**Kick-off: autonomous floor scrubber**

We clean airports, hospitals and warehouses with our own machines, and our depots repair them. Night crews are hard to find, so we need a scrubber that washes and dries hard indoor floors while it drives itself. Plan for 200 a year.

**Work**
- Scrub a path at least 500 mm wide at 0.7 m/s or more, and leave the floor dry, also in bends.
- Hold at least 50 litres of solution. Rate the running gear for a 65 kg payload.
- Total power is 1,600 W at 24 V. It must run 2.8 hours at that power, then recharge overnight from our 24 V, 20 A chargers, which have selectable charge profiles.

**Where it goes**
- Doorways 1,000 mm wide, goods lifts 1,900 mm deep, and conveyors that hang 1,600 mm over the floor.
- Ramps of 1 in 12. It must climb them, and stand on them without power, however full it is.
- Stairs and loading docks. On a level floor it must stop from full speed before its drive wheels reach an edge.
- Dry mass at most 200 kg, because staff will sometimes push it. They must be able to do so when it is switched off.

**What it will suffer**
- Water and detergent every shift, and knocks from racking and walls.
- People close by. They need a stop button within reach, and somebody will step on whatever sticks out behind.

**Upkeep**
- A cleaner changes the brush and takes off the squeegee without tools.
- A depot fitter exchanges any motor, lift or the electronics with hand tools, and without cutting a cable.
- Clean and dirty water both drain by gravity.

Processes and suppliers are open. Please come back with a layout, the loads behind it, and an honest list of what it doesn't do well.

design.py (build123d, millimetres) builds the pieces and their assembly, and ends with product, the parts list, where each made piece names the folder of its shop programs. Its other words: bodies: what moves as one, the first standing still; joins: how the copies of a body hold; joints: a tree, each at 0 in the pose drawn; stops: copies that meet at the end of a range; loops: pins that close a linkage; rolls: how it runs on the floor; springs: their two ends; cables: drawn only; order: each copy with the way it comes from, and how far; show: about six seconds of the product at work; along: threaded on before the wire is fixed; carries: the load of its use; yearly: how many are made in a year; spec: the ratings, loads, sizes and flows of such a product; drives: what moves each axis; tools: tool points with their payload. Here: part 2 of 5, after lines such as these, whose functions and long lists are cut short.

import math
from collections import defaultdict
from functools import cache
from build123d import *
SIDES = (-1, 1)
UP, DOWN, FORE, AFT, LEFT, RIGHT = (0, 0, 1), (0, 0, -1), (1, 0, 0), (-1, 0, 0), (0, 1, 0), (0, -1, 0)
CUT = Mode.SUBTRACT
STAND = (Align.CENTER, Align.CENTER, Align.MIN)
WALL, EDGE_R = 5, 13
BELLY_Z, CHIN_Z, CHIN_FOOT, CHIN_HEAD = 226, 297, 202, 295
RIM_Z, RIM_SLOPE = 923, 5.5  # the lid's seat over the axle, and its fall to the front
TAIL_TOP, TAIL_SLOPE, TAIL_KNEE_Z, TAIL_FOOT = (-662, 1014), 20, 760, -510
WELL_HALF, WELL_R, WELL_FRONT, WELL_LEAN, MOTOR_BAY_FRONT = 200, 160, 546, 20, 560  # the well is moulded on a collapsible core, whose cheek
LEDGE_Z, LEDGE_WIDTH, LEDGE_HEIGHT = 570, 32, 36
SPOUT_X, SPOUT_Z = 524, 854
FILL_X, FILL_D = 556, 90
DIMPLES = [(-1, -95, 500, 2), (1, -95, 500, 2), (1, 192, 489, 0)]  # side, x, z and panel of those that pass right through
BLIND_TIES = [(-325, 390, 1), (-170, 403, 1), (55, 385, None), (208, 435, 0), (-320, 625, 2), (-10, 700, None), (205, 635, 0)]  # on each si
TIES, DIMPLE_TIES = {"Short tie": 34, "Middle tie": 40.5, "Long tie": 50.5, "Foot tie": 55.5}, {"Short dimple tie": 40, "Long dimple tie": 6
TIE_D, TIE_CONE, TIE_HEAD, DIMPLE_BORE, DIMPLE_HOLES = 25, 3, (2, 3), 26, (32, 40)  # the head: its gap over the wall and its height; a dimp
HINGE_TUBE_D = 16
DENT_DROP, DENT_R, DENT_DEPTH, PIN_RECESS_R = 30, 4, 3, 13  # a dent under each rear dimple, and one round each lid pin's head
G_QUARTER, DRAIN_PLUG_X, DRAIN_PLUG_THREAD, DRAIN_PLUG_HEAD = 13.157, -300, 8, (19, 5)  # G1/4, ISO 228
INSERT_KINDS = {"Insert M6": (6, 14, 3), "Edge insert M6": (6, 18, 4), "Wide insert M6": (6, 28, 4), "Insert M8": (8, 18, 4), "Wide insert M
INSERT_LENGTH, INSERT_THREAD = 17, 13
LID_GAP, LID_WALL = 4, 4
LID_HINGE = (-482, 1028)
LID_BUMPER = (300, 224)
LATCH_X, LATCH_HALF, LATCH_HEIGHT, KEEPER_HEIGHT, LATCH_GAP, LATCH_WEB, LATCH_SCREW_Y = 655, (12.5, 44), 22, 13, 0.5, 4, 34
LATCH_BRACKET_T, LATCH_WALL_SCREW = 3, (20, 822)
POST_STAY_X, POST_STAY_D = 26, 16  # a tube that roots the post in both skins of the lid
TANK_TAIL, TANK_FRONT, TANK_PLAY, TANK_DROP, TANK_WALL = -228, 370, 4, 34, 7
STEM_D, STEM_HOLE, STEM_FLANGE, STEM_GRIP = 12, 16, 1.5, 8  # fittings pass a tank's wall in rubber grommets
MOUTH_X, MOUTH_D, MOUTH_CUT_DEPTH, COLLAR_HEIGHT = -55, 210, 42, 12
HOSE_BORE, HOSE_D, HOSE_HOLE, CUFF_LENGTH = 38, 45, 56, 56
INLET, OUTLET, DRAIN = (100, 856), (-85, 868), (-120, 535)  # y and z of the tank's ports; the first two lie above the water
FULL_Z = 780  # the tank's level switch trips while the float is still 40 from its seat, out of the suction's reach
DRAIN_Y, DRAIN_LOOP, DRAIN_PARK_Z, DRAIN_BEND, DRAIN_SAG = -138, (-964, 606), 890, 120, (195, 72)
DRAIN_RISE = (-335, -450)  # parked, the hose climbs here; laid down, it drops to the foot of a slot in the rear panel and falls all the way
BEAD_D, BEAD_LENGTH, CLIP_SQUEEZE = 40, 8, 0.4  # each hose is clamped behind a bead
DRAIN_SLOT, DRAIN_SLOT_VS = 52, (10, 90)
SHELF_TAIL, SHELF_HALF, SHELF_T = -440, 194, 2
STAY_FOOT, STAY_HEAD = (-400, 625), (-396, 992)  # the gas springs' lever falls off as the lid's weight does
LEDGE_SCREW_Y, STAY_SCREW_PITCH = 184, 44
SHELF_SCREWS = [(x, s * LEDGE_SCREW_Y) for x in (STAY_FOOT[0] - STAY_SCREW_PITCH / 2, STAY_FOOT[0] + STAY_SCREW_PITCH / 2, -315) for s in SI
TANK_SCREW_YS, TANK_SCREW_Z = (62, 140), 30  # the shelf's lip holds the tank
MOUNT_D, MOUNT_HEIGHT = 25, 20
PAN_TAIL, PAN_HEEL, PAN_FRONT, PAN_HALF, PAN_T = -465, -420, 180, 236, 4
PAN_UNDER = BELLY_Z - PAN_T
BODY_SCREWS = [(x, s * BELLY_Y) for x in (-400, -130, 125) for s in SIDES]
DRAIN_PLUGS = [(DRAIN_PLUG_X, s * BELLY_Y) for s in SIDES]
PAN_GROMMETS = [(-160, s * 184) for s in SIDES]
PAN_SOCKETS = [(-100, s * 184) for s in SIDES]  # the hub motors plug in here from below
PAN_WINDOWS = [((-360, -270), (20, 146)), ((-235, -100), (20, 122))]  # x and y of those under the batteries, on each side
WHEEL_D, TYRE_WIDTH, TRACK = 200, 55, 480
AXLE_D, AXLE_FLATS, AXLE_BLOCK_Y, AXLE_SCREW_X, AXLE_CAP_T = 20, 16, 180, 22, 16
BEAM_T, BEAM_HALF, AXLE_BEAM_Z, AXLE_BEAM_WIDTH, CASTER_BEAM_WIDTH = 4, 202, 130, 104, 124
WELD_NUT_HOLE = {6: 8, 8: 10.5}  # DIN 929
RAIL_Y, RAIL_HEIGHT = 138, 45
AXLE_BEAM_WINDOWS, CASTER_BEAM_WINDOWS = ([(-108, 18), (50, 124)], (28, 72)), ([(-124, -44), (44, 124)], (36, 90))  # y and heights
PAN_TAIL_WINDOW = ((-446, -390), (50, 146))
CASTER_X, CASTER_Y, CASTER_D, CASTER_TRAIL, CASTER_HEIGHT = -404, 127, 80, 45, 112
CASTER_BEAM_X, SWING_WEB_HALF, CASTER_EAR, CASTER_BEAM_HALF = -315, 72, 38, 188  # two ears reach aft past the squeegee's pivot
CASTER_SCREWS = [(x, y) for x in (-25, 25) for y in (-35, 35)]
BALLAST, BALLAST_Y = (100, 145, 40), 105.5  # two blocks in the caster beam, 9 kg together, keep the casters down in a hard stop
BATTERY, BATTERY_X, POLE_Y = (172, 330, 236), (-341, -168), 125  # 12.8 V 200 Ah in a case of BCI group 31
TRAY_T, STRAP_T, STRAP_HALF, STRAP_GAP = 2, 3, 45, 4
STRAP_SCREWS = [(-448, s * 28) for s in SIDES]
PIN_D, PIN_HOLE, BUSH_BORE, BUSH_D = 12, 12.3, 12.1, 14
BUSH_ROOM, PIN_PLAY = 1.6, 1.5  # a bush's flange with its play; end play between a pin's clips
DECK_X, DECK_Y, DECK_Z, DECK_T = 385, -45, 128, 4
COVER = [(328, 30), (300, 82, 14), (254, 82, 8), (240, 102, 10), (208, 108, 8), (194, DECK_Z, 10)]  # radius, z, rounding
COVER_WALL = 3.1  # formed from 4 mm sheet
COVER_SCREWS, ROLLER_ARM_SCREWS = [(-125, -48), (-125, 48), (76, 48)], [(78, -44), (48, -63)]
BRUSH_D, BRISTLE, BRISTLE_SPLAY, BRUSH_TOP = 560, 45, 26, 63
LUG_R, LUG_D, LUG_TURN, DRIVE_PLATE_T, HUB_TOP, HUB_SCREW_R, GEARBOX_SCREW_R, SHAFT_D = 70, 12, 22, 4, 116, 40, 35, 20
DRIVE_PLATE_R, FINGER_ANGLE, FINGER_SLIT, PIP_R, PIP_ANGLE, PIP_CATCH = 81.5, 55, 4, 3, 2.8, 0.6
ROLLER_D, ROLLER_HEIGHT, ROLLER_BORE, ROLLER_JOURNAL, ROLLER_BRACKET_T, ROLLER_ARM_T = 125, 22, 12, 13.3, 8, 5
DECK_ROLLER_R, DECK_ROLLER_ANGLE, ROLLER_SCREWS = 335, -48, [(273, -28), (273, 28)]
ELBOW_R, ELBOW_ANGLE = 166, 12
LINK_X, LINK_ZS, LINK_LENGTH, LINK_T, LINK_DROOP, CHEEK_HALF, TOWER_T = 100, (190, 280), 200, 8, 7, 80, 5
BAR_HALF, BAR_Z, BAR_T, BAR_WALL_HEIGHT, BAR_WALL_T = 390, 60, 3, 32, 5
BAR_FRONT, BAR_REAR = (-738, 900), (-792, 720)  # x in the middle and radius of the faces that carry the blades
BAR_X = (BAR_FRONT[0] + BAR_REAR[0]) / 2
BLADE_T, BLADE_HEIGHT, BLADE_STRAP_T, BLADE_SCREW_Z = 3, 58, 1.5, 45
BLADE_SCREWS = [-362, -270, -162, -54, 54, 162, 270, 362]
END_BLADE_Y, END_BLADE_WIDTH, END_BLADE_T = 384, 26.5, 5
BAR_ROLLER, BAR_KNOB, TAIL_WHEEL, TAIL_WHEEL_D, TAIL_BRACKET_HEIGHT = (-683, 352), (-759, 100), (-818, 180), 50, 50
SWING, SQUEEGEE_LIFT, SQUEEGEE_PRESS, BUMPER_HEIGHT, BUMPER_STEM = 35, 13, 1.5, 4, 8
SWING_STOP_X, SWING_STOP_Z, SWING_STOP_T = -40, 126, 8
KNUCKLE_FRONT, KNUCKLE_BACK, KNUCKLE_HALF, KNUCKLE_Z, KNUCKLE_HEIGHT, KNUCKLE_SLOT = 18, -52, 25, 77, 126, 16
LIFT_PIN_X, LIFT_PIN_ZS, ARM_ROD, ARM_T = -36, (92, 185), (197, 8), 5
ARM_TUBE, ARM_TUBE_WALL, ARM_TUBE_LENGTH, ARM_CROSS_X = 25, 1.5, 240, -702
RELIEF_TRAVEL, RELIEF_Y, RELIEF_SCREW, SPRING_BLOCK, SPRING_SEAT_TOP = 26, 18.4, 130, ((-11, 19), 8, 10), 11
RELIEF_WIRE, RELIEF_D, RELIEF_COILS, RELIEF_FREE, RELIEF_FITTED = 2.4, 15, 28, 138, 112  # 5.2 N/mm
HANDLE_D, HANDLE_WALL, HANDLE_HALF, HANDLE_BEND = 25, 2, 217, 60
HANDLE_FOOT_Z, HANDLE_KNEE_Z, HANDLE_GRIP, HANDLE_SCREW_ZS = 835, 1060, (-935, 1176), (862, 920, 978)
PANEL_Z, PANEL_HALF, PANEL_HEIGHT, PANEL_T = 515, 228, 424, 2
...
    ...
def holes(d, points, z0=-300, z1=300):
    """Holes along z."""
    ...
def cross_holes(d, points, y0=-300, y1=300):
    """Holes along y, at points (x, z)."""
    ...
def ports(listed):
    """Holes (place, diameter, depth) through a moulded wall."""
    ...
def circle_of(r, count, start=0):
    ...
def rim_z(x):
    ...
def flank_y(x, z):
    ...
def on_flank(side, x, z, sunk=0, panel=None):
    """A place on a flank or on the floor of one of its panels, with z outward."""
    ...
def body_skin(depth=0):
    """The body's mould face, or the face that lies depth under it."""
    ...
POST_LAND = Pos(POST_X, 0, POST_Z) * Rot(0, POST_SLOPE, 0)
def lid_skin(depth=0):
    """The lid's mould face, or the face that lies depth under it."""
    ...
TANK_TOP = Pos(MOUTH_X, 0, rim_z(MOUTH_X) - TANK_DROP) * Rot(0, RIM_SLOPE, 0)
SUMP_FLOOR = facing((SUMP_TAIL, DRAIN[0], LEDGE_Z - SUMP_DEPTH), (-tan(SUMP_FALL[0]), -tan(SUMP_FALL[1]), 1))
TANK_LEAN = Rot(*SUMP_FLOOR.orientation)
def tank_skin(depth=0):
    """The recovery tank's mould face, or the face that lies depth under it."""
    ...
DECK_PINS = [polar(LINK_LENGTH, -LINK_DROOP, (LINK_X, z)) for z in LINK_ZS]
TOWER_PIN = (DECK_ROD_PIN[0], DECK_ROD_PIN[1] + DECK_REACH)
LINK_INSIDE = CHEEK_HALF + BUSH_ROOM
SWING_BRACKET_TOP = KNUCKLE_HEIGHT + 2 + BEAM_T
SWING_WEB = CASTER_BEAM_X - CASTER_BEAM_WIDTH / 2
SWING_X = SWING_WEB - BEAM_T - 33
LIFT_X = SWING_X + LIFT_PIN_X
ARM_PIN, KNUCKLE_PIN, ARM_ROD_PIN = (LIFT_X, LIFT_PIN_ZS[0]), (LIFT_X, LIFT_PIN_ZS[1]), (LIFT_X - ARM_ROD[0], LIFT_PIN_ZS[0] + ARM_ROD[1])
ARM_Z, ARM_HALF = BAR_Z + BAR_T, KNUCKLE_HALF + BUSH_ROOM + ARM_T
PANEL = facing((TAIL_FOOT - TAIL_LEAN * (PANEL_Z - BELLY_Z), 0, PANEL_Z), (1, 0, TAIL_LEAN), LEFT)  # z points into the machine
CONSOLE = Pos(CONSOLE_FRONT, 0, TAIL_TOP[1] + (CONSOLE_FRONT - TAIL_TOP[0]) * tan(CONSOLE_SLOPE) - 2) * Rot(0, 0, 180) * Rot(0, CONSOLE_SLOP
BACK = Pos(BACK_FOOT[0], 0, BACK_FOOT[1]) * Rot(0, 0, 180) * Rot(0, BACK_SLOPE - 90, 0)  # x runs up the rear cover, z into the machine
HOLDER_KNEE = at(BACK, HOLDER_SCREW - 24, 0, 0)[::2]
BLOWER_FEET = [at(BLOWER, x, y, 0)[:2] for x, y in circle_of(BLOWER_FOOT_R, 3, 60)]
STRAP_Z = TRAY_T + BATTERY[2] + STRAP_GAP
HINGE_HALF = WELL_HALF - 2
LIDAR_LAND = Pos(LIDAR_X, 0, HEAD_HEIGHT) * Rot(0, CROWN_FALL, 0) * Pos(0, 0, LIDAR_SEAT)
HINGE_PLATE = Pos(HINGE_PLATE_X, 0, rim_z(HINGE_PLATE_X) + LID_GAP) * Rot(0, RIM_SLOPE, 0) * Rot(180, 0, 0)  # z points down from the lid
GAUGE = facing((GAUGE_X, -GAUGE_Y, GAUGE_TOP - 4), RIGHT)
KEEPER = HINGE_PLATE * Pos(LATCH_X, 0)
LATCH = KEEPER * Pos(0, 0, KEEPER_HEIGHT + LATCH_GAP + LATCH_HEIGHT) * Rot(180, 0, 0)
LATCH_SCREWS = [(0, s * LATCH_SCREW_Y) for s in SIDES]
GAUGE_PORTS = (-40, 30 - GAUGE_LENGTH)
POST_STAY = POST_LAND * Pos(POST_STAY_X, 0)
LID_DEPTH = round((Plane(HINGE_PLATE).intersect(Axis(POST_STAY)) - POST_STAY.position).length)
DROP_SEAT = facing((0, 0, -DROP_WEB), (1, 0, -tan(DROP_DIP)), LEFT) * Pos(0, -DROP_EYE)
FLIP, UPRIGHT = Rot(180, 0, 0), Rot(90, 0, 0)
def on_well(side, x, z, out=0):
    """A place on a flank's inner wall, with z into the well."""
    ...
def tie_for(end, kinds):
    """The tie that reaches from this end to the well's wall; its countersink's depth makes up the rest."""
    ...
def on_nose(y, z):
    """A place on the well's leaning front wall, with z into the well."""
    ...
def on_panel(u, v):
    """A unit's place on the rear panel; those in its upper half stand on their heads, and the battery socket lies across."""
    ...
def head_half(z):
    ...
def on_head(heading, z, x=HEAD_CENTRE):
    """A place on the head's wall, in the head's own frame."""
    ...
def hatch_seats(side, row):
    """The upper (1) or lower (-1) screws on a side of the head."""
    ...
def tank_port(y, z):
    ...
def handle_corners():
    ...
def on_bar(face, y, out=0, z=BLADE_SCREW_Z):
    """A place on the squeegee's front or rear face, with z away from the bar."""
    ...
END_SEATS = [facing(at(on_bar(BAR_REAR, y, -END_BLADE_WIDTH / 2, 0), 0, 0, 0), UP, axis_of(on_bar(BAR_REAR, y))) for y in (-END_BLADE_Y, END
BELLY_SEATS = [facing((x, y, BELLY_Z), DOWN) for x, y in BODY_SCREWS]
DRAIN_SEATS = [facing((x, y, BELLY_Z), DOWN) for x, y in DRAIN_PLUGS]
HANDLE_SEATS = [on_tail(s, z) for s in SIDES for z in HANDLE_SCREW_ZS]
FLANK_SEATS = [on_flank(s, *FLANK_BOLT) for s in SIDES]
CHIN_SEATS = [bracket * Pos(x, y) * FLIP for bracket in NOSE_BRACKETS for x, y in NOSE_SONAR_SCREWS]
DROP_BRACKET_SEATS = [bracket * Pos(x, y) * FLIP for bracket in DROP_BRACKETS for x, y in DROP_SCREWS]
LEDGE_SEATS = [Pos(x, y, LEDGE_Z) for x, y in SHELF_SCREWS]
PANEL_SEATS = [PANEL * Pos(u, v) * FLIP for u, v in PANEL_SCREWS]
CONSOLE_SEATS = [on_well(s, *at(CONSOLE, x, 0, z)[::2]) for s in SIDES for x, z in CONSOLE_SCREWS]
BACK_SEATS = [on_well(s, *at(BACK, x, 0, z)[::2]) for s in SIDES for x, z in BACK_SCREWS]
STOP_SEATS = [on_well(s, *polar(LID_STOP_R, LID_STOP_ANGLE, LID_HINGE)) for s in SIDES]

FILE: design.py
LATCH_SEATS = [on_nose(s * LATCH_WALL_SCREW[0], LATCH_WALL_SCREW[1]) for s in SIDES]
FLAT_SEATS = CHIN_SEATS + DROP_BRACKET_SEATS + CONSOLE_SEATS + BACK_SEATS + STOP_SEATS + LATCH_SEATS
DENT_SEATS = [on_flank(side, x, z - DENT_DROP, DENT_DEPTH, panel) for side, x, z, panel in DIMPLES[:2]]
TIE_ENDS, DIMPLE_ENDS = [on_flank(s, x, z, WALL, panel) * FLIP for s in SIDES for x, z, panel in BLIND_TIES], [on_flank(side, x, z, 0, panel) * FLIP for side, x, z, panel in DIMPLES]
TIE_SEATS = [  # place, hole, and how far the countersink reaches over the place
    *[(end * Pos(0, 0, TIES[tie_for(end, TIES)]), TIE_D, TIE_HEAD[0]) for end in TIE_ENDS],
    *[(end * Pos(0, 0, DIMPLE_TIES[tie_for(end, DIMPLE_TIES)]), DIMPLE_HOLES[1], TIE_HEAD[0]) for end in DIMPLE_ENDS],
    *[(end * Pos(0, 0, WALL), DIMPLE_HOLES[0], 0.5) for end in DIMPLE_ENDS],
]
LID_PIN_Y = flank_y(*LID_HINGE) - DENT_DEPTH
LID_PIN_SEATS = [facing((LID_HINGE[0], s * LID_PIN_Y, LID_HINGE[1]), (0, s, 0)) for s in SIDES]
SIGHT_SEATS = [on_flank(1, x, z, panel=2) for x, z in SIGHT_TUBE]
BUMPER_SEATS = [Pos(LID_BUMPER[0], s * LID_BUMPER[1], rim_z(LID_BUMPER[0])) * Rot(0, RIM_SLOPE, 0) for s in SIDES]
WATER_OUTLET, LOW_SWITCH, FULL_SWITCH = on_well(1, VALVE_X, VALVE_Z), on_well(1, 150, 280), tank_port(-125, FULL_Z)
STEM_SEATS = SIGHT_SEATS + [GAUGE * Pos(0, v) for v in GAUGE_PORTS] + [LOW_SWITCH]
SUCTION_WAY, EXHAUST_WAY = (SUCTION_HOLE, -INLET[0]), (SUCTION_HOLE, -EXHAUST_Y)  # through the rear cover
DRAIN_WAY = (DRAIN_Y, sum(DRAIN_SLOT_VS) / 2)  # through the rear panel
TANK_CUFF, BAR_CUFF = tank_port(*INLET) * Pos(0, 0, 8), Pos(BAR_X, 0, ARM_Z + 10)
FILL, MOUTH = Pos(FILL_X, 0, SPOUT_Z), TANK_TOP * Pos(0, 0, COLLAR_HEIGHT)
MOUTH_CUT = facing(at(MOUTH, 0, 0, -TANK_WALL / 2), axis_of(SUMP_FLOOR)) * Pos(0, 0, MOUTH_CUT_DEPTH / 2)  # routed as the tank stands on its sloping floor
POST_SEATS, HINGE_SEATS, KEEPER_SEATS = [[place * Pos(x, y) for x, y in points] for place, points in ((POST_LAND, POST_SCREWS), (HINGE_PLATE, HINGE_SCREWS), (KEEPER, LATCH_SCREWS))]
LID_M6 = POST_SEATS + HINGE_SEATS + KEEPER_SEATS
TANK_M6 = [tank_port(y, LEDGE_Z + TANK_SCREW_Z) for y in TANK_SCREW_YS]
INSERTS = {"Body": {"Wide insert M8": BELLY_SEATS, "Insert M8": HANDLE_SEATS + FLANK_SEATS, "Wide insert M6": FLAT_SEATS, "Edge insert M6": LEDGE_SEATS + PANEL_SEATS, "Drain boss": DRAIN_SEATS},
           "Lid": {"Insert M6": LID_M6}, "Recovery tank": {"Insert M6": TANK_M6}}

BODY_PORTS = [
    (FILL, FILL_D, 14), (WATER_OUTLET, 28, 7), *[(seat, STEM_HOLE, 7) for seat in STEM_SEATS],
    *[(seat, BUMPER_STEM, 7) for seat in BUMPER_SEATS], *[(on_well(s, *LID_HINGE), HINGE_TUBE_D, 45) for s in SIDES],
]
LID_PORTS = [(POST_LAND, 24, 7), (HINGE_PLATE, 24, 7), (POST_STAY, POST_STAY_D, 7), (POST_STAY * Pos(0, 0, -LID_DEPTH) * FLIP, POST_STAY_D, 7)]
TANK_PORTS = [(FULL_SWITCH, STEM_HOLE, 9), *[(tank_port(*port), HOSE_BORE, 9) for port in (INLET, OUTLET, DRAIN)]]

HATCH_SCREWS = [(a * HATCH_SCREW, b * HATCH_SCREW) for a in SIDES for b in SIDES]
LENS_SEATS = [on_head(*lens) for lens in LENSES]
HEAD_STOP = on_head(0, HEAD_STOP_Z) * Pos(0, 0, -HEAD_STOP_SINK)
HEAD_PORTS = [
    (LIDAR_LAND, 6.8, 14), (LIDAR_LAND * Pos(-34, 0), 16, 16),  # for the lidar's 1/4-20 screw and its lead
    *[(on_head(90 * s, HATCH_Z, HATCH_X), 80, 8) for s in SIDES], *[(seat, 4.5, 8) for s in SIDES for seat in hatch_seats(s, -1)],
]
HEAD_TAPS = [*[(seat, 4, 6) for s in SIDES for seat in hatch_seats(s, 1)], *[(seat, SENSOR_D, 6) for seat in LENS_SEATS]]
HEAD_DOWELS = [(LIDAR_LAND * Pos(0, LIDAR_DOWEL), 4, 12)]  # one dowel clocks the lidar about its screw
HEAD_BACK_SEATS = [facing((HEAD_TAIL, 0, z), AFT) for z in HEAD_BACK_SCREW_ZS]
SEAM_RISE = (LIDAR_X - HEAD_SEAM) * tan(CROWN_FALL)
LAMP_SEAT = facing((LAMP_X, (HEAD_SEAM - LAMP_X) * tan(HEAD_BACK_DRAFT) - head_half(LAMP_Z - SEAM_RISE), LAMP_Z), (-tan(HEAD_BACK_DRAFT), -1, tan(HEAD_DRAFT)))
HEAD_BACK_PORTS = [*[(seat, 4.5, 6) for seat in HEAD_BACK_SEATS], (LAMP_SEAT, LAMP_D, 8)]


# ---------------------------------------------------------------- made pieces: tanks and lid


def insert_holes(piece):
    """Countersunk holes for a moulding's inserts."""
    for kind, seats in INSERTS[piece].items():
        _, hole, cone = INSERT_KINDS[kind]
        r = hole / 2
        tool = make_stepped((0, -INSERT_LENGTH), (r, -INSERT_LENGTH), (r, -cone), (r + cone + 0.5, 0.5), (0, 0.5))
        add([seat * tool for seat in seats], mode=CUT)


def make_body():
    with BuildPart() as p:
        add(body_skin())
        add(body_skin(WALL), mode=CUT)
        ports(BODY_PORTS)
        insert_holes("Body")
        add([seat * make_stepped((0, -WALL - 2), (d / 2, -WALL - 2), (d / 2, -TIE_CONE), (d / 2 + TIE_CONE + out, out), (0, out)) for seat, d, out in TIE_SEATS], mode=CUT)
    return p.part


def make_lid():
    with BuildPart() as p:
        add(lid_skin())
        add(lid_skin(LID_WALL), mode=CUT)
        ports(LID_PORTS)
        insert_holes("Lid")
    return p.part


def make_recovery_tank():  # it stands on its sloping floor
    with BuildPart() as upright:
        add(tank_skin())
        add(tank_skin(TANK_WALL), mode=CUT)
        ports([*TANK_PORTS, (MOUTH_CUT, MOUTH_D, MOUTH_CUT_DEPTH)])
        insert_holes("Recovery tank")
    with BuildPart() as p:
        add(TANK_LEAN.inverse() * upright.part)
    return p.part


def tie_head(shank, hole, length):
    """The corners (radius, z) of a tie's cone, and of the flange by which it is spun."""
    (gap, height), flange = TIE_HEAD, hole / 2 + TIE_CONE + TIE_HEAD[0]
    return [(shank / 2, length - TIE_CONE - (hole - shank) / 2), (flange, length + gap), (flange + 2, length + gap), (flange + 2, length + gap + height)]


def tie_profile(name):
    if name in TIES:
        return [(TIE_D / 2 - 1, 0), (TIE_D / 2, 1), *tie_head(TIE_D, TIE_D, TIES[name])]
    outer, inner = DIMPLE_HOLES
    return [(outer / 2, 0), (outer / 2, WALL - TIE_CONE), (outer / 2 + TIE_CONE, WALL), *tie_head(outer + 2 * TIE_CONE, inner, DIMPLE_TIES[name])]


def tie(name, bore=0):  # drawn as welded
    corners = tie_profile(name)
    return make_stepped((bore / 2, 0), *corners, (bore / 2, corners[-1][1]))


def make_short_tie():
    return tie("Short tie")


def make_middle_tie():
    return tie("Middle tie")


def make_long_tie():
    return tie("Long tie")


def make_foot_tie():
    return tie("Foot tie")


def make_short_dimple_tie():
    return tie("Short dimple tie", DIMPLE_BORE)


def make_long_dimple_tie():
    return tie("Long dimple tie", DIMPLE_BORE)


def make_hinge_tube():  # welded through both skins, it carries a lid pin
    return tube("Hinge tube")


TANK_COVER, TANK_COVER_WALL, SEAL_HEIGHT, SEAL_GAP = [(128, 0), (127, 8, 5), (99, 8, 2), (96, 30, 8), (16, 46, 40)], 2.7, 12, 9


def make_tank_cover():  # a clear dish that lies in the tank's mouth, where the vacuum draws it down on the seal; drawn upside down
    with BuildPart() as p:
        turned(*under(TANK_COVER, 0))
        turned(*under(TANK_COVER, TANK_COVER_WALL), mode=CUT)
    return p.part


SPIGOT = (32, 30, 38, 50, 5)  # bore, lengths inside and outside the tank, flange; takes hose of 38 bore


def bead(tip):
    """The corners (radius, z) of a hose tail's bead, toward its tip."""
    r, way = HOSE_BORE / 2, math.copysign(1, tip)
    return [(r, tip - way * BEAD_LENGTH), (BEAD_D / 2, tip - way * BEAD_LENGTH), (BEAD_D / 2, tip - way * 5), (r - 1, tip)]


def make_hose_spigot():
    (bore, inner, outer, flange_d, flange), r = SPIGOT, HOSE_BORE / 2
    with BuildPart() as p:
        turned((bore / 2, -inner), (r - 1, -inner), (r, 3 - inner), *bead(outer), (bore / 2, outer))
        ring(bore, flange_d, 0, flange)
    return p.part


# ---------------------------------------------------------------- made pieces: frame


TOWER_HEEL = AXLE_BEAM_WIDTH / 2 - LINK_X


def battery_windows(x=0):
    for (x0, x1), (y0, y1) in PAN_WINDOWS:
        for s in SIDES:
            block((x0 - x, x1 - x), (s * y0, s * y1), 10, r=20, mode=CUT)


def make_frame_pan():
    side = [(PAN_FRONT, PAN_HALF, 30), (PAN_HEEL, PAN_HALF, 20), (PAN_TAIL, 150, 20)]
    with BuildPart() as p:
        extrude(outline(*side, *[(x, -y, r) for x, y, r in side[::-1]]), PAN_T, dir=DOWN)
        holes(9, BODY_SCREWS)
        holes(DRAIN_PLUG_HEAD[0] + 4, DRAIN_PLUGS)
        holes(20, PAN_GROMMETS)
        holes(22.3, PAN_SOCKETS)
        holes(14, [(SWING_X, 0)])  # the swing pin goes in here
        holes(WELD_NUT_HOLE[6], STRAP_SCREWS + [(SIDE_SONAR_X + x, s * y) for x, y in SIDE_SONAR_SCREWS for s in SIDES])
        holes(BUMPER_STEM, [(VALVE_X, FILTER_REST_Y)])
        block((62, 162), (48, 192), 10, r=20, mode=CUT)  # a hand reaches tap, bowl and union from below, and draws out filter and valve
        for s in SIDES:  # slots for the towers, and windows that drain the well
            block((LINK_X + TOWER_HEEL - 0.3, LINK_X + 22.3), (DECK_Y + s * (CHEEK_HALF + 0.25), DECK_Y + s * (CHEEK_HALF - TOWER_T - 0.25)), 10, mode=CUT)
            block((-36, 36), (s * 140, s * 196), 10, r=20, mode=CUT)
            block(PAN_TAIL_WINDOW[0], tuple(s * y for y in PAN_TAIL_WINDOW[1]), 10, r=20, mode=CUT)
        for xs, ys in (((-36, 36), (-110, 20)), ((-36, 36), (50, 120)), ((62, 162), (-100, 10))):
            block(xs, ys, 10, r=20, mode=CUT)
        battery_windows()
    return p.part


def make_frame_rail():  # joins the two beams under the batteries
    with BuildPart() as p:
        block((CASTER_BEAM_X + CASTER_BEAM_WIDTH / 2, -AXLE_BEAM_WIDTH / 2), (-RAIL_HEIGHT, 0), (0, BEAM_T))
    return p.part


def web_windows(spans, heights, x0, x1):
    with BuildSketch(Plane.YZ.offset(x0)) as windows:
        for y0, y1 in spans:
            with Locations(((y0 + y1) / 2, sum(heights) / 2)):
                RectangleRounded(y1 - y0, heights[1] - heights[0], 14)
    extrude(windows.sketch, x1 - x0, mode=CUT)


def make_axle_beam():
    half, top = AXLE_BEAM_WIDTH / 2, PAN_UNDER - AXLE_BEAM_Z
    with BuildPart() as p:
        extrude(Plane.XZ * folded(BEAM_T, (-half, top), (-half, 0), (half, 0), (half, top)), BEAM_HALF, both=True)
        web_windows(*AXLE_BEAM_WINDOWS, -2 * half, 2 * half)
        holes(WELD_NUT_HOLE[8], [(a * AXLE_SCREW_X, b * AXLE_BLOCK_Y) for a in SIDES for b in SIDES])
        holes(50, [(0, y) for y in (-90, 0, 90)])
    return p.part


def make_caster_beam():  # a tray: its cheeks carry the casters' ears, and its short rear web the squeegee
    half, top, caster = CASTER_BEAM_WIDTH / 2, PAN_UNDER - CASTER_HEIGHT, CASTER_X - CASTER_BEAM_X
    floor, front, tail = flat_half(BEAM_T, CASTER_BEAM_HALF), half - 3 * BEAM_T, caster - CASTER_EAR
    with BuildPart() as p:
        block((tail, front), floor, (0, BEAM_T))
        block((tail, -front), SWING_WEB_HALF + BEAM_T, 10, mode=CUT)
        extrude(Plane.XZ * folded(BEAM_T, (0, 0), (half, 0), (half, top)), floor - BEAM_T, both=True)
        extrude(Plane.XZ * folded(BEAM_T, (-half, top), (-half, 0), (0, 0)), SWING_WEB_HALF, both=True)
        cheeks(BEAM_T, CASTER_BEAM_HALF, tail, front, (front, top), (tail + 12, top))
        web_windows(*CASTER_BEAM_WINDOWS, 0, 2 * half)
        holes(WELD_NUT_HOLE[6], [(caster + x, s * CASTER_Y + y) for s in SIDES for x, y in CASTER_SCREWS])
        holes(60, [(0, 0)])
    return p.part


def make_ballast():
    with BuildPart() as p:
        Box(*BALLAST, align=STAND)
    return p.part


def make_tail_sensor_plate():  # welded to the caster beam's cheek; it leaves room for a driver at the body's screw
    x, y, _ = TAIL_EYE
    with BuildPart() as p:
        extrude(outline((-380, CASTER_BEAM_HALF), (-380, 202), (-416, 202), (-440, y + 15), (x - 15, y + 15, 8), (x - 15, CASTER_BEAM_HALF, 8)), BEAM_T / 2, both=True)
        holes(SENSOR_D + 0.3, [(x, y)])
    return p.part


def make_swing_bracket():
    web, low, high = SWING_WEB - SWING_X, -1 - BEAM_T, SWING_BRACKET_TOP
    with BuildPart() as p:
        extrude(Plane.XZ * folded(BEAM_T, (-16, low), (web, low), (web, high), (-16, high)), 32, both=True)
        extrude(outline((web, -32), (web, 32), (14, 32), (-16, 11, 6), (-16, -11, 6), (14, -32)), 200, both=True, mode=Mode.INTERSECT)
        holes(PIN_HOLE, [(0, 0)])
    return p.part


def make_swing_stop():  # meets a bumper in the knuckle's side
    edge, web = KNUCKLE_HALF + BUMPER_HEIGHT, SWING_WEB - SWING_X
    back, tip, root = [at(Rot(0, 0, -SWING), x, y, 0)[:2] for x, y in ((KNUCKLE_BACK, edge + 14), (KNUCKLE_BACK, edge), (-22, edge))]
    with BuildPart() as p:
        extrude(outline((*back, 5), (*tip, 3), root, (web, root[1]), (web, SWING_WEB_HALF)), SWING_STOP_T / 2, both=True)
    return p.part


def make_lift_tower():
    x, z = TOWER_PIN[0] - LINK_X, TOWER_PIN[1] - BELLY_Z
    with BuildPart() as p:
        extrude(outline((TOWER_HEEL, -82), (-40, -82, 4), (-22, -54, 12), (22, -54, 12), (22, 0), (42, 0), (42, 105, 20), (x + 18, z - 20, 10), (x + 18, z + 16, 14), (x - 22, z + 16, 14), (-38, 95, 30), (TOWER_HEEL, 0)), TOWER_T, dir=UP)
        holes(PIN_HOLE, [(x, z), *[(0, link - BELLY_Z) for link in LINK_ZS]])
        holes(32, [(8, 110), (34, 158)])
    return p.part


AXLE_BLOCK = (88, 40, AXLE_BEAM_Z - WHEEL_D / 2 + AXLE_FLATS / 2 - 0.5)  # the cap squeezes the shaft's flats across a gap of 0.5
AXLE_SLOT, AXLE_CAP_HALF = (AXLE_D + 0.2, AXLE_FLATS - 0.5), 35


def make_axle_block():
    with BuildPart() as p:
        Box(*AXLE_BLOCK, align=STAND)
        block(AXLE_SLOT[0] / 2, 30, (-1, AXLE_SLOT[1]), mode=CUT)
        holes(9, [(s * AXLE_SCREW_X, 0) for s in SIDES])
    return p.part


def make_axle_cap():
    with BuildPart() as p:
        block(AXLE_CAP_HALF, AXLE_BLOCK[1] / 2, (0, AXLE_CAP_T))
        holes(9, [(s * AXLE_SCREW_X, 0) for s in SIDES])
    return p.part


def make_battery_tray():  # the batteries slide in from the rear, up to a wall that takes the strap's end
    half, end, wall = BATTERY[1] / 2 + 2 * TRAY_T, BATTERY[0] - 4, BATTERY[0] + 0.5 + 2 * TRAY_T
    with BuildPart() as p:
        block(end, flat_half(TRAY_T, half), (0, TRAY_T))
        cheeks(TRAY_T, half, -end, end, (end, 30, 10), (-end, 30, 10))
        extrude(Plane.XZ * folded(TRAY_T, (0, 0), (wall, 0), (wall, STRAP_Z + 18)), STRAP_HALF + 20, both=True)
        block((end, wall + 1), STRAP_HALF + 1, (STRAP_Z - 1, STRAP_Z + STRAP_T), mode=CUT)
        holes(14, [(SWING_X - sum(BATTERY_X) / 2, 0)])
        battery_windows(sum(BATTERY_X) / 2)
    return p.part


def make_battery_strap():
    tail, front = BATTERY_X[0] - BATTERY[0] / 2 - 2, BATTERY_X[1] + BATTERY[0] / 2 + 16
    with BuildPart() as p:
        extrude(Plane.XZ * folded(STRAP_T, (tail - 32, 0), (tail, 0), (tail, STRAP_Z), (front, STRAP_Z)), STRAP_HALF, both=True)
        holes(6.6, STRAP_SCREWS)
    return p.part


def make_side_sonar_bracket():
    (foot, eye, top), t = SIDE_SONAR_ZS, SIDE_BRACKET_T
    with BuildPart() as p:
        extrude(Plane.YZ * folded(t, (175, PAN_UNDER - t), (202, PAN_UNDER - t), (202, foot), (SIDE_SONAR_Y, foot), (SIDE_SONAR_Y, top)), 50, both=True)
        extrude(outline((-24, 170), (24, 170), (24, 214), (50, 250), (50, 300), (-50, 300), (-50, 250), (-24, 214)), 300, dir=UP, mode=Mode.INTERSECT)
        extrude(Plane.XZ * outline((-50, 100), (50, 100), (50, top, 38), (-50, top, 38)), 300, dir=LEFT, mode=Mode.INTERSECT)
        cross_holes(SONAR_D + 0.3, [(0, eye)], 260, 300)
        holes(6.6, SIDE_SONAR_SCREWS)
    return p.part


def make_nose_sonar_bracket():
    with BuildPart() as p:
        extrude(Plane.XZ * folded(NOSE_BRACKET_T, (0, -NOSE_SONAR_HEIGHT), (0, 0), (-42, 0)), 60, both=True)
        rod(SONAR_D + 0.3, (5, 0, NOSE_SONAR_EYE), (-5, 0, NOSE_SONAR_EYE), CUT)
        holes(6.6, NOSE_SONAR_SCREWS, -5, 5)
    return p.part

def make_drop_sensor_bracket():
    x, y = DROP_SCREWS[1]
    with BuildPart() as p:
        extrude(Plane.XZ * folded(BRACKET_T, at(DROP_SEAT, 0, -13, 0)[::2], (0, -DROP_WEB), (0, 0), (x, 0)), 13, both=True)
        block((x - 9, x + 9), y + 8, (-BRACKET_T, 0), r=4)
        holes(6.6, DROP_SCREWS, -5, 5)
        ports([(DROP_SEAT, SENSOR_D + 0.3, 4)])
    return p.part


# ---------------------------------------------------------------- made pieces: pins and sleeves

PIN_GRIPS = {name: round(stack + PIN_PLAY, 1) for name, stack in {
    "Link pin": 2 * (LINK_INSIDE + LINK_T), "Tower pin": 2 * CHEEK_HALF, "Swing pin": SWING_BRACKET_TOP + 1 + BEAM_T, "Arm pin": 2 * ARM_HALF, "Knuckle pin": 2 * KNUCKLE_HALF,
    "Lid pin": LID_PIN_Y - HINGE_HALF + HINGE_T,
}.items()}
PIN_HEADS = {"Lid pin": (22, 3)}  # it has a head in place of the second clip
GROOVE_D, GROOVE_WIDTH, PIN_END, PIN_CHAMFER = 9, 1.2, 5, 0.8  # grooves for DIN 6799 clips, size 9


def pin_grooves(name):
    """Where the grooves of a pin begin."""
    return [-PIN_GRIPS[name] - GROOVE_WIDTH] + ([] if name in PIN_HEADS else [0])


def pin(name):
    with BuildPart() as p:
        ring(0, PIN_D, -PIN_GRIPS[name] - PIN_END, 0 if name in PIN_HEADS else PIN_END)
        if name in PIN_HEADS:
            ring(0, PIN_HEADS[name][0], 0, PIN_HEADS[name][1])
        ends = p.edges().filter_by(GeomType.CIRCLE).sort_by(Axis.Z)
        chamfer([ends[0], ends[-1]], PIN_CHAMFER)
        for z in pin_grooves(name):
            ring(GROOVE_D, PIN_D + 1, z, z + GROOVE_WIDTH, CUT)
    return p.part


def make_link_pin():
    return pin("Link pin")


def make_tower_pin():
    return pin("Tower pin")


def make_swing_pin():
    return pin("Swing pin")


def make_arm_pin():
    return pin("Arm pin")


def make_knuckle_pin():
    return pin("Knuckle pin")


def make_lid_pin():
    return pin("Lid pin")


SLEEVE_PLAY = 0.16
# Bore; diameter and height of the foot; diameter and length of the journal
SLEEVES = {"Deck roller axle": (8.4, 22, 2, ROLLER_BORE, ROLLER_JOURNAL), "Squeegee roller axle": (8.4, 22, 20, ROLLER_BORE, ROLLER_JOURNAL), "Stay sleeve": (6.4, 16, 3, 10, 13)}


def sleeve(name):
    bore, foot_d, foot, journal_d, journal = SLEEVES[name]
    with BuildPart() as p:
        ring(bore, foot_d, 0, foot)
        ring(bore, journal_d - SLEEVE_PLAY, foot, foot + journal)
        for end, size in ((0, 0.2), (-1, 0.4)):
            chamfer(p.faces().sort_by(Axis.Z)[end].outer_wire().edges(), size)
    return p.part


def make_deck_roller_axle():
    return sleeve("Deck roller axle")


def make_squeegee_roller_axle():
    return sleeve("Squeegee roller axle")


def make_stay_sleeve():
    return sleeve("Stay sleeve")


# ---------------------------------------------------------------- made pieces: brush deck


def make_link():
    with BuildPart() as p:
        with BuildSketch():
            with Locations((LINK_LENGTH / 2, 0)):
                SlotCenterToCenter(LINK_LENGTH, 30)
        extrude(amount=LINK_T)
        holes(BUSH_D, [(0, 0), (LINK_LENGTH, 0)])
        holes(PIN_HOLE, [(LINK_LENGTH / 2, 0)])
        holes(10, [(LINK_TUBE_X, 0)])  # vents the cross tube
    return p.part


LINK_TUBE_X = 62
TUBES = {"Link tube": (20, 2, 2 * LINK_INSIDE), "Actuator spacer": (16, 1.5, CHEEK_HALF - TOWER_T - 8.8), "Suction pipe": (HOSE_BORE, 1.5, 40),
         "Post stay": (POST_STAY_D, 2, LID_DEPTH + POST_T + 7), "Hinge tube": (HINGE_TUBE_D, 1.8, math.floor(LID_PIN_Y - WELL_HALF))}  # diameter, wall, length


def tube(name):
    d, wall, length = TUBES[name]
    with BuildPart() as p:
        ring(d - 2 * wall, d, 0, length)
    return p.part


def make_link_tube():
    return tube("Link tube")


def make_actuator_spacer():
    return tube("Actuator spacer")


def make_suction_pipe():
    return tube("Suction pipe")


def make_post_stay():
    return tube("Post stay")


def make_deck_plate():
    (x, low), (_, high) = [(x - DECK_X, z - DECK_Z) for x, z in DECK_PINS]
    with BuildPart() as p:
        block((-165, 92), flat_half(DECK_T, CHEEK_HALF), (0, DECK_T))
        cheeks(DECK_T, CHEEK_HALF, -165, 92, (92, 26, 6), (x + 52, 26, 10), (x + 18, 85, 30), (x + 18, high + 17, 15), (x - 18, high + 17, 15), (x - 18, 78, 12), (-165, 34, 14))
        cross_holes(PIN_HOLE, [(x, low), (x, high)])
        holes(42.4, [(0, 0)])  # takes the gearbox's pilot
        holes(9, circle_of(GEARBOX_SCREW_R, 4, 45))
        holes(6.6, COVER_SCREWS + ROLLER_ARM_SCREWS)
    return p.part


ROLLER_SEAT = Rot(0, 0, DECK_ROLLER_ANGLE) * Pos(0, 0, COVER[1][1])
ELBOW_SEAT = Pos(*polar(ELBOW_R, ELBOW_ANGLE), DECK_Z)
COVER_PORTS = [(Pos(0, 0, DECK_Z), 90, 6), (ELBOW_SEAT, 16.5, 6), *[(Pos(x, y, DECK_Z), 7, 6) for x, y in COVER_SCREWS + ROLLER_ARM_SCREWS],
               *[(ROLLER_SEAT * Pos(x, y), 7, 6) for x, y in ROLLER_SCREWS]]


def make_deck_cover():
    with BuildPart() as p:
        turned(*under(COVER, 0))
        turned(*under(COVER, COVER_WALL), mode=CUT)
        ports(COVER_PORTS)
    return p.part


def make_roller_arm():  # leads a knock on the roller past the cover into the deck plate
    high, low, r = DECK_Z - COVER_WALL, COVER[1][1] - COVER_WALL, ROLLER_SCREWS[0][0]
    with BuildPart() as p:
        extrude(Plane.XZ * folded(ROLLER_ARM_T, (r + 10, low), (205, low), (150, high), (58, high)), 48, both=True)
        holes(6.6, ROLLER_SCREWS + [at(Rot(0, 0, -DECK_ROLLER_ANGLE), x, y, 0)[:2] for x, y in ROLLER_ARM_SCREWS])
    return p.part


def make_roller_bracket():
    r = ROLLER_SCREWS[0][0]
    side = [(r - 13, 46, 6), (r + 15, 46, 10), (DECK_ROLLER_R + 16, 12, 10)]
    with BuildPart() as p:
        extrude(outline(*side, *[(x, -y, radius) for x, y, radius in side[::-1]]), ROLLER_BRACKET_T, dir=UP)
        holes(6, ROLLER_SCREWS)
        holes(8, [(DECK_ROLLER_R, 0)])
    return p.part


HUB_HEIGHT = HUB_TOP - BRUSH_TOP
HUB_D, HUB_BOSS, HUB_FLANGE_T, HUB_SCREWS = 106, 40, 8, circle_of(HUB_SCREW_R, 6, 30)
HUB_FLANGE_Z = DRIVE_PLATE_T + MOUNT_HEIGHT
KEYWAY = (6.05, SHAFT_D / 2 + 2.8)  # DIN 6885, 6 D10


def make_brush_hub():  # it drives through six rubber mounts, which let the brush tilt 3 degrees with the floor
    with BuildPart() as p:
        ring(SHAFT_D, HUB_BOSS, 0, HUB_HEIGHT)
        ring(SHAFT_D, HUB_D, HUB_FLANGE_Z, HUB_FLANGE_Z + HUB_FLANGE_T)
        for end in (0, -1):
            chamfer(p.faces().sort_by(Axis.Z)[end].outer_wire().edges(), 0.5)
        block((0, KEYWAY[1]), KEYWAY[0] / 2, 100, mode=CUT)
        holes(6.6, HUB_SCREWS)
    return p.part


def make_drive_plate():  # three keyholes take the brush's lugs; beside each the rim is slit to a spring finger, whose pip a lug pushes aside with 35 N
    slot = LUG_D + 0.4
    bow = lambda r, start, turn: Edge.make_three_point_arc(*[polar(r, start + turn * k / 2) for k in range(3)])
    with BuildPart() as p:
        with BuildSketch():
            Circle(DRIVE_PLATE_R)
            Circle(HUB_BOSS / 2 + 1, mode=CUT)
            for angle in (0, 120, 240):
                SlotArc(bow(LUG_R, angle, LUG_TURN), slot, mode=CUT)
                SlotArc(bow(LUG_R + (slot - FINGER_SLIT) / 2, angle, -FINGER_ANGLE), FINGER_SLIT, mode=CUT)
                with Locations(polar(LUG_R + 10, angle + LUG_TURN)):
                    SlotCenterToCenter(20, 2 * LUG_D, rotation=angle + LUG_TURN, mode=CUT)
                with Locations(polar(LUG_R + LUG_D / 2 + PIP_R - PIP_CATCH, angle + PIP_ANGLE)):
                    Circle(PIP_R)
        extrude(amount=DRIVE_PLATE_T)
        holes(6.6, HUB_SCREWS)
    return p.part


# ---------------------------------------------------------------- made pieces: squeegee

KNUCKLE_POCKET = (LIFT_PIN_X + 15, LIFT_PIN_ZS[1] - KNUCKLE_Z - 22)  # floor, and middle of the round end, of the slot for the actuator's eye


def make_knuckle():
    floor, end = KNUCKLE_POCKET
    with BuildPart() as p:
        block((KNUCKLE_BACK, KNUCKLE_FRONT), KNUCKLE_HALF, (0, KNUCKLE_HEIGHT))
        block((-60, floor), KNUCKLE_SLOT / 2, (end, 200), mode=CUT)
        rod(KNUCKLE_SLOT, (-60, 0, end), (floor, 0, end), CUT)
        holes(BUSH_D, [(0, 0)])
        cross_holes(PIN_HOLE, [(LIFT_PIN_X, z - KNUCKLE_Z) for z in LIFT_PIN_ZS])
        cross_holes(BUMPER_STEM, [(SWING_STOP_X, SWING_STOP_Z - KNUCKLE_Z)])
    return p.part


def make_squeegee_arm():
    half, knob_x, bar_x, z = flat_half(ARM_T, ARM_HALF), BAR_KNOB[0] - LIFT_X, BAR_X - LIFT_X, LIFT_PIN_ZS[0] - ARM_Z
    wing_x, wing, rod_x, rod_z = ARM_CROSS_X + ARM_TUBE / 2 - LIFT_X, ARM_TUBE_LENGTH / 2, -ARM_ROD[0], z + ARM_ROD[1]
    side = [(12, half), (wing_x - 8, half, 6), (wing_x - 8, wing, 6), (knob_x - 18, wing, 6), (knob_x - 18, 48, 6), (bar_x + 28, 28, 8)]
    with BuildPart() as p:
        with BuildSketch():
            add(outline(*side, *[(c[0], -c[1], *c[2:]) for c in side[::-1]]))
            with Locations(*[(knob_x - 15, s * BAR_KNOB[1]) for s in SIDES]):
                SlotCenterToCenter(30, 9, mode=CUT)  # open to the rear, so that a snagged bar breaks away
        extrude(amount=ARM_T)
        cheeks(ARM_T, ARM_HALF, wing_x + 6, 12, (12, z + 14, 10), (rod_x - 18, rod_z + 14, 16), (wing_x + 6, 20, 5))
        cross_holes(BUSH_D, [(0, z)])
        with BuildSketch(Plane.XZ):
            with Locations((rod_x + RELIEF_TRAVEL / 2 - 0.5, rod_z)):
                SlotCenterToCenter(RELIEF_TRAVEL + 1, PIN_HOLE)
        extrude(amount=ARM_HALF, both=True, mode=CUT)
    return p.part


def make_spring_seat():  # welded across the arm
    half, floor = ARM_HALF - ARM_T, ARM_Z + ARM_T - ARM_ROD_PIN[1]
    side = [(half - 6, floor), (half, floor + 6), (half, SPRING_SEAT_TOP)]
    with BuildPart() as p:
        extrude(outline(*side, *[(-y, z) for y, z in side[::-1]]), ARM_T, dir=UP)
        holes(8.5, [(s * RELIEF_Y, 0) for s in SIDES])
    return p.part


def make_spring_block():  # its screw guides the spring, and is tightened against the pin
    with BuildPart() as p:
        block(*SPRING_BLOCK)
        cross_holes(PIN_HOLE, [(0, 0)])
        rod(8, (0, 0, 0), (SPRING_BLOCK[0][1], 0, 0), CUT)
    return p.part


def make_relief_spring():
    with BuildPart() as p:
        ring(RELIEF_D - 2 * RELIEF_WIRE, RELIEF_D, 0, RELIEF_FITTED)
    return p.part


def make_arm_tube():  # two are welded under the arm as a T, and bear the twist of a foot on the bar's end
    half = ARM_TUBE / 2
    with BuildPart() as p:
        block(half, half, (0, ARM_TUBE_LENGTH), r=2 * ARM_TUBE_WALL)
        block(half - ARM_TUBE_WALL, half - ARM_TUBE_WALL, (0, ARM_TUBE_LENGTH), r=ARM_TUBE_WALL, mode=CUT)
    return p.part


def make_squeegee_top():
    with BuildPart() as p:
        with BuildSketch():
            with BuildLine():
                front, rear = [ThreePointArc(*[at(on_bar(face, y), 0, 0, 0)[:2] for y in (-BAR_HALF - 2, 0, BAR_HALF + 2)]) for face in (BAR_FRONT, BAR_REAR)]
                Line(front @ 0, rear @ 0)
                Line(front @ 1, rear @ 1)
            make_face()
        extrude(amount=BAR_T, dir=UP)
        holes(35, [(BAR_X, 0)])
        holes(WELD_NUT_HOLE[8], [(x, s * y) for x, y in (BAR_ROLLER, BAR_KNOB) for s in SIDES])
        with Locations(*END_SEATS):
            Box(8, END_BLADE_T, 10, mode=CUT)
    return p.part


def make_end_blade():  # shuts an end of the channel, so that the air sweeps the floor; it buttons into the top
    knee = BAR_Z - BAR_WALL_HEIGHT
    wide, tight = END_BLADE_WIDTH / 2, END_BLADE_WIDTH / 2 - BAR_WALL_T + 0.5
    side = [(wide, 8), (wide, knee), (tight, knee), (tight, BAR_Z), (4, BAR_Z), (4, ARM_Z), (5, ARM_Z), (3, ARM_Z + 6)]
    with BuildPart() as p:
        extrude(Plane.XZ * outline(*side, *[(-x, z) for x, z in side[::-1]]), END_BLADE_T / 2, both=True)
    return p.part


# Curved strips of the squeegee: the face that they follow, how far outside it they begin, thickness, lower and upper edge, screw holes
STRIPS = {
    f"{name} {kind}": (face, *sizes)
    for name, face in (("Front", BAR_FRONT), ("Rear", BAR_REAR))
    for kind, sizes in (("wall", (-BAR_WALL_T, BAR_WALL_T, BAR_Z - BAR_WALL_HEIGHT, BAR_Z, 5)), ("blade", (0, BLADE_T, 0, BLADE_HEIGHT, 5.5)), ("strap", (BLADE_T, BLADE_STRAP_T, 34, 56, 5.5)))
}
BLADE_NOTCHES, NOTCH = (-320, -215, -108, 0, 108, 215, 320), (6, 10)  # they let water and air in under the front blade


def strip(name, notches=()):
    face, out, t, low, high, hole = STRIPS[name]
    (x, r), way = face, 1 if face == BAR_REAR else -1
    r0, r1, half = r + way * out, r + way * (out + t), math.degrees(math.asin(BAR_HALF / r))
    with BuildPart() as p:
        revolve(Pos(x + r, 0) * Rot(0, 0, 180 - half) * (Plane.XZ * outline((r0, low), (r1, low), (r1, high), (r0, high))), Axis((x + r, 0, 0), UP), 2 * half)
        ports([(on_bar(face, y, 6), hole, 12) for y in BLADE_SCREWS])
        for y in notches:
            with Locations(on_bar(face, y, z=0)):
                Box(NOTCH[0], 2 * NOTCH[1], 12, mode=CUT)
    return p.part


def make_front_wall():
    return strip("Front wall")


def make_rear_wall():
    return strip("Rear wall")


def make_front_blade():
    return strip("Front blade", BLADE_NOTCHES)


def make_rear_blade():
    return strip("Rear blade")


def make_front_strap():
    return strip("Front strap")


def make_rear_strap():
    return strip("Rear strap")


def make_tail_wheel_bracket():
    with BuildPart() as p:
        block((-26, 40), flat_half(BRACKET_T, 26), (0, BRACKET_T))
        cheeks(BRACKET_T, 26, -26, 40, (40, 14, 3), (84, 28, 6), (84, TAIL_BRACKET_HEIGHT), (-26, TAIL_BRACKET_HEIGHT, 5))
        holes(8.5, [(0, 0)])
        cross_holes(14, [(54, 34)])
    return p.part


# ---------------------------------------------------------------- made pieces: handle, covers, electronics


def make_handle():
    with BuildPart() as p:
        with BuildLine() as path:
            FilletPolyline(*handle_corners(), radius=HANDLE_BEND)
        with BuildSketch(Plane(path.line @ 0, z_dir=path.line % 0)):
            Circle(HANDLE_D / 2)
            Circle(HANDLE_D / 2 - HANDLE_WALL, mode=CUT)
        sweep()
        ports([(seat * Pos(0, 0, HANDLE_D), 8.5, HANDLE_D + 2) for seat in HANDLE_SEATS])
    return p.part


CORE_D, CORE_END = 20.64, 12  # 13/16 inch bar
CORE_HOLES = [(z - HANDLE_SCREW_ZS[0]) * math.hypot(1, tan(TAIL_SLOPE)) for z in HANDLE_SCREW_ZS]


def make_handle_core():  # keeps the screws from crushing the tube
    with BuildPart() as p:
        ring(0, CORE_D, -CORE_END, CORE_HOLES[-1] + CORE_END)
        cross_holes(8.5, [(0, z) for z in CORE_HOLES])
    return p.part


def make_blower_shelf():
    with BuildPart() as p:
        extrude(Plane.XZ * folded(SHELF_T, (SHELF_TAIL, 16), (SHELF_TAIL, 0), (TANK_TAIL, 0), (TANK_TAIL, TANK_SCREW_Z + 12)), SHELF_HALF, both=True)
        block((TANK_TAIL - 26, 0), (-WELL_HALF, DRAIN[0] - 8), 50, mode=CUT)  # a driver reaches the drain hose's clip from above
        block((2 * SHELF_TAIL, DRAIN_RISE[0] - 5), (DRAIN_Y - 25, DRAIN_Y + 36), 50, mode=CUT)  # the hose climbs through here
        ports([(Pos(0, 0, -LEDGE_Z) * seat * FLIP, 6.6, 4) for seat in TANK_M6])
        holes(6.6, SHELF_SCREWS + BLOWER_FEET)
    return p.part


UNIT_SCREWS = [at(PANEL.inverse() * on_panel(u, v), 0, s * pitch / 2, 0)[:2] for places, _, pitch in UNITS.values() for u, v in places for s in SIDES]
RING_HALF = (BOX_HALF - BOX_WALL_INSET, BOX_HEIGHT / 2 - BOX_WALL_INSET)
GATE_US = {s: BOX_Y + s * RING_HALF[0] for s in SIDES}
BOX_TOP = PANEL * Pos(BOX_Y, 0, BOX_DEPTH + BOX_T) * Rot(0, 0, 90) * FLIP


def gate_seat(side, v, w):
    return facing((GATE_US[side], v, w), (side, 0, 0))


def box_wall(side):
    u, v = GATE_US[side], side * RING_HALF[1]
    with BuildPart() as p:
        extrude(folded(BOX_WALL_T, (BOX_Y, -v), (u, -v), (u, v), (BOX_Y, v)), BOX_DEPTH - GASKET_GAP, dir=UP)
        ports([(gate_seat(side, *place), GATE_HOLES[d], 4) for *place, d in GATES[side].values()])
    return p.part


def make_right_box_wall():
    return box_wall(-1)


def make_left_box_wall():
    return box_wall(1)


def make_box_gasket():  # drawn free
    (y, x), half = RING_HALF, GASKET_WIDTH / 2
    with BuildPart() as p:
        block(x + half, y + half, (0, GASKET_T), r=GASKET_CORNERS[0])
        block(x - half, y - half, 2 * GASKET_T, r=GASKET_CORNERS[1], mode=CUT)
    return p.part


def drain_slot(wider, z0, z1, mode=CUT):
    with BuildSketch(Plane.XY.offset(z0)) as slot:
        with Locations(DRAIN_WAY):
            SlotCenterToCenter(DRAIN_SLOT_VS[1] - DRAIN_SLOT_VS[0], DRAIN_SLOT + 2 * wider, rotation=90)
    extrude(slot.sketch, z1 - z0, mode=mode)


def make_rear_panel():
    with BuildPart() as p:
        block(PANEL_HALF, PANEL_HEIGHT / 2, (-PANEL_T, 0), r=10)
        u, v = SOCKETS["battery"]
        block((u - 32, u + 32), (v - 16, 0), (-PANEL_T, 0), r=10)
        holes(6.6, PANEL_SCREWS)
        holes(4.5, UNIT_SCREWS + BOX_SCREWS)
        holes(4.2, [(BOARD_AT[0] + x, BOARD_AT[1] + y) for x, y in BOARD_HOLES])
        holes(22.3, [CHARGE_SOCKET, REAR_SONAR, *BREAKERS])
        drain_slot(0, -5, 5)
    return p.part


def make_electronics_cover():  # drawn face down; its side lips stiffen it and shed drips
    half = BOX_HEIGHT / 2 + BOX_T
    with BuildPart() as p:
        section = folded(BOX_T, (-half - 22, BOX_DEPTH), (-half, BOX_DEPTH), (-half, 0), (half, 0), (half, BOX_DEPTH), (half + 22, BOX_DEPTH))
        extrude(Plane.XZ * section, flat_half(BOX_T, BOX_HALF), both=True)
        cheeks(BOX_T, BOX_HALF, 6 - half, half - 6, (half - 6, BOX_LIP, 3), (6 - half, BOX_LIP, 3))
        holes(CLINCH_HOLE, [(v, u - BOX_Y) for u, v in BOX_SCREWS])
    return p.part


def make_controller_board():
    with BuildPart() as p:
        Box(*BOARD, align=STAND)
        holes(3.2, BOARD_HOLES)
    return p.part


def make_rear_cover():
    under_console = [side_view(BACK, *at(CONSOLE, x, 0, -CONSOLE_DEPTH - 1)[::2]) for x in (CONSOLE_LENGTH - 25, 90)]
    with BuildPart() as p:
        block((0, BACK_LENGTH), flat_half(COVER_T, WELL_HALF), (0, COVER_T))
        cheeks(COVER_T, WELL_HALF, 0, under_console[0][0], under_console[0], (*under_console[1], 8), (0, 66, 8))
        cross_holes(6.6, BACK_SCREWS)
        holes(HOSE_HOLE, [SUCTION_WAY, EXHAUST_WAY])
        holes(CLINCH_HOLE, [(HOLDER_SCREW, -DRAIN_Y + s * 20) for s in SIDES])
        with BuildSketch():
            with Locations(*[(x, 10) for x in range(150, 231, 16)]):  # the blower's cooling air leaves here
                SlotOverall(130, 6, rotation=90)
        extrude(amount=COVER_T, mode=CUT)
    return p.part


DISPLAY_SCREWS = [(DISPLAY[0] + a * 40, DISPLAY[1] + b * 72) for a in SIDES for b in SIDES]


def make_console():  # drawn face down
    with BuildPart() as p:
        block((0, CONSOLE_LENGTH), flat_half(COVER_T, WELL_HALF), (0, COVER_T))
        cheeks(COVER_T, WELL_HALF, 0, CONSOLE_LENGTH - 4, (CONSOLE_LENGTH - 13, CONSOLE_DEPTH, 3), (26, CONSOLE_DEPTH, 6))
        cross_holes(6.6, [(x, -z) for x, z in CONSOLE_SCREWS])
        holes(22.3, [(x, -y) for x, y in (STOP_BUTTON, KEY_SWITCH, RELEASE_BUTTON)])  # IEC 60947-5-1, 22 mm
        holes(CLINCH_HOLE, DISPLAY_SCREWS + COWL_SCREWS)
        block((DISPLAY[0] - 40, DISPLAY[0] + 40), 62, 5, r=3, mode=CUT)
    return p.part


def make_cowl():  # it laps over the console, and sheds water aft; the hinge's cheeks pass at its ends
    with BuildPart() as p:
        block((COWL_FRONT, COWL_LAP), COWL_HALF, (0, COVER_T), r=4)
        holes(4.5, COWL_SCREWS)
    return p.part


def make_hose_holder():  # the hose snaps in from the side, and hangs by its stopper's head
    x, z = HOLDER_KNEE
    with BuildPart() as p:
        extrude(Plane.XZ * folded(HOLDER_T, (x, DRAIN_PARK_Z - 38), (x, z), at(BACK, HOLDER_SCREW + 12, 0, 0)[::2]), 38, both=True)
        rod(HOSE_D + 0.5, (x - 9, 0, DRAIN_PARK_Z), (x + 9, 0, DRAIN_PARK_Z), CUT)
        block((x - 9, x + 9), (-50, 0), (DRAIN_PARK_Z - 19, DRAIN_PARK_Z + 19), mode=CUT)
        fillet([e for e in p.edges().filter_by(Axis.X) if e.center().Z < z - 5 and abs(e.center().Y) > 37], 6)
        ports([(BACK * Pos(HOLDER_SCREW, s * 20), 4.5, 5) for s in SIDES])
    return p.part


# ---------------------------------------------------------------- made pieces: lid hinge and sensor head


def make_lid_hinge():  # its two legs reach forward to under the lid's centre of weight
    about_pin = lambda r, angle: side_view(HINGE_PLATE, *polar(r, LID_STOP_ANGLE + angle, LID_HINGE))
    (x, z), (last, y) = side_view(HINGE_PLATE, *STAY_HEAD), HINGE_SCREWS[-1]
    with BuildPart() as p:
        block((-55, last + 14), flat_half(HINGE_T, HINGE_HALF), (0, HINGE_T))
        block((55, 2 * last), y - 11, 5, r=20, mode=CUT)
        cheeks(HINGE_T, HINGE_HALF, -55, last + 14, (last + 14, 20, 6), (55, 28, 100), (-168, 42, 30), (*about_pin(68, -48), 30), (*about_pin(62, -88), 12),
               (*about_pin(21, -150), 14), (*about_pin(24, 130), 14), (x + 11, z - 11, 20), (-104, 2 * HINGE_T + 1, 12))
        with BuildSketch(Plane.XZ):  # the slots end the lid's travel on two screw heads
            SlotArc(Edge.make_three_point_arc(*[about_pin(LID_STOP_R, angle) for angle in (2, -30, 1.25 - LID_OPENING)]), 12)
        extrude(amount=WELL_HALF, both=True, mode=CUT)
        block(32, 150, 5, r=20, mode=CUT)
        holes(6.6, HINGE_SCREWS, -5, 5)
        cross_holes(BUSH_D, [about_pin(0, 0)])
        cross_holes(WELD_NUT_HOLE[6], [(x, z)])
    return p.part


def make_stay_bracket():
    z = STAY_FOOT[1] - LEDGE_Z - SHELF_T
    with BuildPart() as p:
        extrude(Plane.YZ * folded(HINGE_T, (-HINGE_HALF, z + 18), (-HINGE_HALF, 0), (32 - HINGE_HALF, 0)), 34, both=True)
        fillet(p.edges().filter_by(Axis.Y).group_by(Axis.Z)[-1], 16)
        holes(6.6, [(s * STAY_SCREW_PITCH / 2, -LEDGE_SCREW_Y) for s in SIDES])
        cross_holes(WELD_NUT_HOLE[6], [(0, z)])
    return p.part


def make_latch_bracket():  # its slots set the switch's gap
    z = LATCH_WALL_SCREW[1]
    knee = Plane(LATCH).intersect(Axis(on_nose(0, z).position, (-tan(WELL_LEAN), 0, 1)))
    with BuildPart() as p:
        extrude(Plane.XZ * folded(LATCH_BRACKET_T, at(on_nose(0, z - 14), 0, 0, 0)[::2], (knee.X, knee.Z), at(LATCH, -LATCH_HALF[0], 0, 0)[::2]), LATCH_HALF[1], both=True)
        with BuildSketch(*[Plane(seat) for seat in LATCH_SEATS]):
            SlotCenterToCenter(5, 6.6, rotation=90)
        extrude(amount=LATCH_BRACKET_T, mode=CUT)
        ports([(LATCH * Pos(*point), CLINCH_HOLE, 5) for point in LATCH_SCREWS])
    return p.part
